**Background**

Panel builders who make low-voltage switchboards need an insulating strip for the base of a vertical busbar support, in sections 800 mm deep. It lies between the live bars and the earthed steel under them. It is fitted once, with the section dead, and stays for the life of the board. Dust and damp settle there.

**Goals**

- Operating voltage 690 V at 50 Hz, insulation voltage 1000 V, impulse voltage 8 kV, clearance at least 8 mm.
- At least 25 mm of surface path from bar to earthed metal, even if a bar touches the strip.
- Breakdown through the strip at 40 kV or more when new.
- Tracking index 600 V, flame class V-0, surroundings up to 90 °C.
- Plainly visible against plated steel.
- Supplied with everything needed to fit it; removable with hand tools.

**Constraints**

- Volume: 1,000 kits a year.
- The seat is flat steel, 3 mm thick, reached from above only. It has two plain 5.5 mm holes, 650 ±0.5 mm apart. Nothing may reach more than 10 mm below its upper face.
- Measured from the line through the holes, there is room for 35 mm behind and 30 mm in front. Lengthwise there is room for 355 mm each way from the midpoint.
- Two earthed brackets stand at the front corners. They begin 290 mm from the midpoint and 20 mm in front of the hole line, and run outwards and forwards.
- The bars are 10 mm thick across the strip, centred 3 mm behind the hole line, and stand within 250 mm of the midpoint.
- Separate supports hold the bars, also during a fault. The strip takes no load from them.
- The maker is a switchboard accessory firm with sheet-metal, moulding, machining and assembly departments. It buys from the usual metal, plastics, fastener and casting suppliers.

---

**What the strip has to stop**

The strip carries no current and no bar forces. Its work is to block two paths from a live bar to earthed steel: straight through the material, and over its surface round an edge or to a fixing. I take the worst case, a bar touching the upper face. The mechanical loads are the pull of its own fixings and the stress from heating between them.

**Decisions**

1. **A flat barrier, not a tray or a film.** A tray with raised edges would lengthen the surface path, but it needs a mould almost 700 mm long for 1,000 pieces a year. A flat strip already has room for the path. A thin film would wrinkle between two end fixings, and a burr on the steel could pierce it. A flat sheet part needs no tool of its own.

2. **Glass-mat polyester laminate, GPO-3.** The surface will get dirty, so tracking resistance comes first. This grade has a tracking index of 600 V and flame class V-0, and bears about 155 °C. Epoxy-glass laminate is stronger, but ordinary grades track at much lower voltages. Rigid PVC softens near the 90 °C limit. A thermoset also creeps little under a screw head. The red colour is in the resin, so the strip shows up against plated steel without a paint that could spoil the tracking resistance.

3. **4 mm thick.** At 13 kV/mm, 4 mm gives a nominal 52 kV. A 3 mm sheet gives 39 kV and misses the 40 kV target. With a sheet tolerance of ±0.3 mm, the thinnest strip still gives 3.7 × 13 = 48 kV.

4. **60 mm wide, centred on the bars.** From the face of a 10 mm bar to either long edge is (60 − 10) / 2 = 25 mm. The 4 mm edge brings the path to the steel below to 29 mm. The holes lie 33 mm from the unbroken back edge, which puts the bars on the strip's centre line. The strip reaches 33 mm behind the hole line and 27 mm in front, inside the 35 and 30 mm allowed.

5. **Notched front corners.** A plain rectangle has to stop behind the brackets, at most 20 mm in front of the hole line. The bar's front face is 2 mm in front of that line, so the path would be 18 + 4 = 22 mm, which is too short. I keep the full width between the brackets and cut a 60 × 10 mm notch at each front corner. This leaves a tongue 570 mm long. Its ends are 285 mm from the midpoint, 5 mm clear of the brackets. The notched edge is 17 mm in front of the hole line, 3 mm clear.

6. **Fixings only at the ends.** The overall length is 690 mm, so each hole centre is 20 mm from an end and the strip stays inside the 710 mm space. The hole edge has 16.5 mm of laminate to the end and 13.5 mm to the notched edge. A screw in the middle would hold the strip down better, but it would put earthed metal among the bars. With end screws, the nearest edge of a 12 mm head is 325 − 6 = 319 mm from the midpoint, 69 mm beyond the last place a bar can stand.

7. **7 mm holes.** The base allows ±0.5 mm on the hole pitch, and I allow the strip the same, so the two can differ by 1 mm. A 6 mm screw in a 7 mm hole has 0.5 mm of play each way, and two holes together take up that 1 mm. Holes of 6.6 mm would take up only 0.6 mm.

8. **Thread-forming M6 × 12 screws.** The base has plain 5.5 mm holes and cannot be reached from below, so nuts are out. Rivets would have to be drilled out, which leaves steel chips near the bars. An M6 thread-forming screw suits the hole and makes its own thread. Below the strip, 12 − 4 = 8 mm stands out, of which 2.5 mm is tapered lead. That leaves 5.5 mm of full thread for a 3 mm base. An 8 mm screw would leave 1.5 mm, and a 16 mm screw would reach 12 mm down, past the 10 mm allowed below the seat's upper face.

9. **A pan head without a washer.** At 3 Nm beyond the torque that forms the thread, the pull is about 3 / (0.2 × 0.006) = 2,500 N. The head bears on π/4 × (12² − 7²) = 75 mm², so the pressure is about 33 MPa. The laminate's compressive strength is about 220 MPa.

**Cutting laminate at 1,000 a year**

The strips are drilled and routed from bought laminate panels, in one set-up on a vacuum table. A blanking tool of this length does not pay at this volume. A laser would char the edges, and carbon conducts.

- A panel of 720 × 1220 mm holds 19 strips side by side at 63.5 mm pitch, with one shared slot between neighbours. A year takes 1,000 / 19, or 53 panels.
- The holes are drilled first over a spoil board, with a slow feed so that the last ply does not break away.
- A 3 mm cutter then routs the outline. The inside corners of the notches have a 1.6 mm radius, just over the cutter's 1.5 mm, so the cutter moves round the corner instead of stopping in it.
- Small tabs at the ends hold the strips until the panel is finished. They are then cut and sanded flush, and the edges are lightly eased.
- All cuts go straight through. The faces stay as pressed, with no pocket and no coating. Dust extraction is needed for the glass.

**Bought parts**

- GPO-3 panels, 4 mm thick, red throughout.
- Two thread-forming pan head screws per kit, DIN 7500 M6 × 12, case-hardened steel, zinc plated, with a size 30 six-lobe socket.

**From packing bench to live section**

1. Inspect the strip and lay it flat.
2. Lay the two screws loose on it, near the middle, and pack the kit.
3. In the cabinet, prove the section dead and place the strip with its notches at the brackets.
4. Start both screws before tightening either, so that the play in the holes can share out the pitch error.
5. Fit the support and the bars, check the gaps and run the insulation test.

**Check against the brief**

- **Surface path, 25 mm: met.** It is 29 mm nominal. Hole play takes 0.5 mm, and tolerances and eased edges take up to about 1 mm more, which leaves over 27 mm. At the notch, the path from the nearest possible bar corner to the inside corner is √(35² + 15²) = 38 mm before the edge is counted.
- **Clearance, 8 mm: met.** The shortest way through air also has to go round the strip's edge, over 27 mm.
- **Breakdown, 40 kV: to be tested.** The estimate is 48 kV at the thinnest sheet.
- **690 V operation, 1000 V insulation and 8 kV impulse: to be tested** in the finished section.
- **Tracking 600 V, V-0 and 90 °C: to be tested,** or shown by the sheet supplier's certificates. The grade is chosen for all three.
- **Visibility: met,** by the red resin.
- **Complete kit: met,** with one strip and two screws.
- **Removable with hand tools: met for the fixings,** with one driver. Whether the bars must come off first depends on the section.
- **Room and brackets: met,** with the gaps given above.
- **Hole pitch: met when cold,** but with no play left for heat growth when the base and the strip are at opposite limits.
- **Depth below the seat's upper face, 10 mm: met.** The screws reach 8.3 mm down with the thinnest sheet.
- **Volume: met,** with 53 panels a year.

The weak spot is heat. Over a rise of 70 K the laminate grows about 13 × 10⁻⁶ × 650 × 70 = 0.6 mm more than the steel. The strip buckles at about 4π² × 10,000 × 320 / 650² = 300 N, while friction at 0.15 holds each clamped face to 0.15 × 2,500 = 375 N. So it can bow before it slips, by an estimated 12 mm where nothing holds it down. It still lies between bar and steel, but this stays open, and the bow needs a warm test. A 6 mm sheet would buckle only at about 1,000 N, above the friction of both faces together, but it takes half as much laminate again. It can slip only where the holes leave play, so one hole must also be lengthened by at least 0.6 mm towards the middle. Both changes are needed if the warm test shows a harmful bow, and neither is in the model yet.

design.py (build123d, millimetres) builds the pieces and their assembly, and ends with product, the parts list, where each made piece names the folder of its shop programs. Its other words: bodies: what moves as one, the first standing still; joins: how the copies of a body hold; order: each copy with the way it comes from, and how far; hosted: borne by the machine named in part_of; part_of: the larger machine; yearly: how many are made in a year; spec: the ratings, loads, sizes and flows of such a product; tools: tool points with their payload.

FILE: design.py
"""Insulating strip for the base of a vertical busbar support, with its two fixing screws, as delivered."""
from math import atan2, cos, degrees, radians

from build123d import *


# Strip: glass-mat polyester laminate, notched at both front corners
LENGTH = 690
WIDTH = 60
THICKNESS = 4
NOTCH_LENGTH = 60
NOTCH_DEPTH = 10
NOTCH_RADIUS = 1.6  # the cutter rounds the inside corners
HOLE_D = 7  # ISO 273 coarse clearance for M6
HOLE_PITCH = 650  # 26 steps of the cabinet frame's 25 mm grid, DIN 43660
HOLE_FROM_BACK = 33
HOLES = [(side * HOLE_PITCH / 2, WIDTH / 2 - HOLE_FROM_BACK) for side in (-1, 1)]

# Screw: thread-forming, DIN 7500 M6 x 12, with a pan head to ISO 14583
SCREW_D = 6  # the three-lobed shank is drawn round
SCREW_PITCH = 1
SCREW_LENGTH = 12
TIP_D = 4.8
LEAD_LENGTH = 2.5
HEAD_D = 12
HEAD_HEIGHT = 4.6
HEAD_SIDE = 3.1
DOME_RADIUS = 10
DOME_BLEND = 1
CROWN_D = 6.4  # the dome is drawn flat round the socket
SOCKET_D = 5.6  # six-lobe drive, ISO 10664 No. 30
SOCKET_CORE_D = 4
SOCKET_FLUTE_RADIUS = 1.2
SOCKET_LOBE_RADIUS = 0.4
SOCKET_LOBES = 6
SOCKET_DEPTH = 2.3

STANDING_AT = (45.5, 11, THICKNESS + HEAD_HEIGHT)
LYING_TILT = degrees(atan2((HEAD_D - TIP_D) / 2, SCREW_LENGTH))
LYING_HEADING = 22
LYING_AT = (55, 4.5, THICKNESS + HEAD_D / 2 * cos(radians(LYING_TILT)))


def make_strip():
    with BuildPart() as strip:
        with BuildSketch() as outline:
            Rectangle(LENGTH, WIDTH)
            with Locations((0, (NOTCH_DEPTH - WIDTH) / 2)), GridLocations(LENGTH - NOTCH_LENGTH, 0, 2, 1):
                Rectangle(NOTCH_LENGTH, NOTCH_DEPTH, mode=Mode.SUBTRACT)
            inside_corners = outline.vertices().group_by(Axis.Y)[1].sort_by(Axis.X)[1:3]
            fillet(inside_corners, NOTCH_RADIUS)
        extrude(amount=THICKNESS)
        with Locations(*HOLES):
            Hole(HOLE_D / 2)
    return strip.part


def make_screw():
    with BuildPart() as screw:
        with BuildSketch(Plane.XZ) as section:
            with BuildLine():
                rim, crown = (HEAD_D / 2, HEAD_SIDE), (CROWN_D / 2, HEAD_HEIGHT)
                Polyline(crown, (0, HEAD_HEIGHT), (0, -SCREW_LENGTH), (TIP_D / 2, -SCREW_LENGTH),
                         (SCREW_D / 2, LEAD_LENGTH - SCREW_LENGTH), (SCREW_D / 2, 0), (HEAD_D / 2, 0), rim)
                RadiusArc(crown, rim, DOME_RADIUS)
            make_face()
            fillet(section.vertices().group_by(Axis.X)[-1].sort_by(Axis.Y)[-1], DOME_BLEND)
        revolve(axis=Axis.Z)
        with BuildSketch(Plane.XY.offset(HEAD_HEIGHT)) as socket:
            Circle(SOCKET_D / 2)
            with PolarLocations(SOCKET_CORE_D / 2 + SOCKET_FLUTE_RADIUS, SOCKET_LOBES):
                Circle(SOCKET_FLUTE_RADIUS, mode=Mode.SUBTRACT)
            fillet(socket.vertices(), SOCKET_LOBE_RADIUS)
        extrude(amount=-SOCKET_DEPTH, mode=Mode.SUBTRACT)
    return screw.part


if __name__ == "__main__":
    strip, screw = make_strip(), make_screw()
    assembly = Compound(children=[
        Location((0, 0, 0)) * strip,  # Insulating strip-1
        Location(STANDING_AT, (180, 0, 0)) * screw,  # Fixing screw-1
        Location(LYING_AT, (0, 0, LYING_HEADING)) * Rot(0, 90 - LYING_TILT, 0) * screw,  # Fixing screw-2
    ])

product = {
    "name": "Insulating strip for a vertical busbar support's base",
    "yearly": 1000,
    "part_of": "low-voltage switchboard",
    "pieces": {
        "Insulating strip": {"folder": "strip", "material": "GPO-3 laminate", "finish": "#ac2444 plastic"},
        "Fixing screw": {
            "bought": f"thread-forming pan head screw DIN 7500 M{SCREW_D}x{SCREW_LENGTH}, hexalobular T30",
            "material": "case-hardening steel 16MnCr5", "finish": "#b4ae94 zinc steel", "grams": 6,
            "hosted": True,  # in service it goes through an end hole into the switchboard's steel base
            "threads": [{"male": True, "d": SCREW_D, "pitch": -SCREW_PITCH,  # right-hand; forms its own thread
                         "from": [0, 0, 0], "to": [0, 0, -SCREW_LENGTH]}]},
    },
    "bodies": {"kit": ["Insulating strip-1", "Fixing screw-1", "Fixing screw-2"]},
    "joins": [["Fixing screw-1", "Insulating strip-1", "rests"],
              ["Fixing screw-2", "Insulating strip-1", "rests"]],
    "order": [{"put": ["Insulating strip-1"]},
              {"put": ["Fixing screw-1"], "from": [0, 0, 1], "travel": 30},
              {"put": ["Fixing screw-2"], "from": [0, 0, 1], "travel": 30}],
    "spec": {
        "size": [LENGTH, WIDTH, None], "grams": 300,
        "volts": 690, "hz": 50, "bil_kv": 8, "ka": 65,  # ratings of the switchboard's busbars
        "amps": 0, "watts_lost": 0,  # the strip itself carries no current
        "mates": [["Insulating strip-1", f"holes {HOLE_PITCH}"],  # two in a row, onto the steel base
                  ["Fixing screw-1", f"M{SCREW_D}"], ["Fixing screw-2", f"M{SCREW_D}"]],
        "swap": {"pull": [0, 0, 1], "grip": "Insulating strip-1", "release": "screws", "live": False, "tools": True},
    },
}
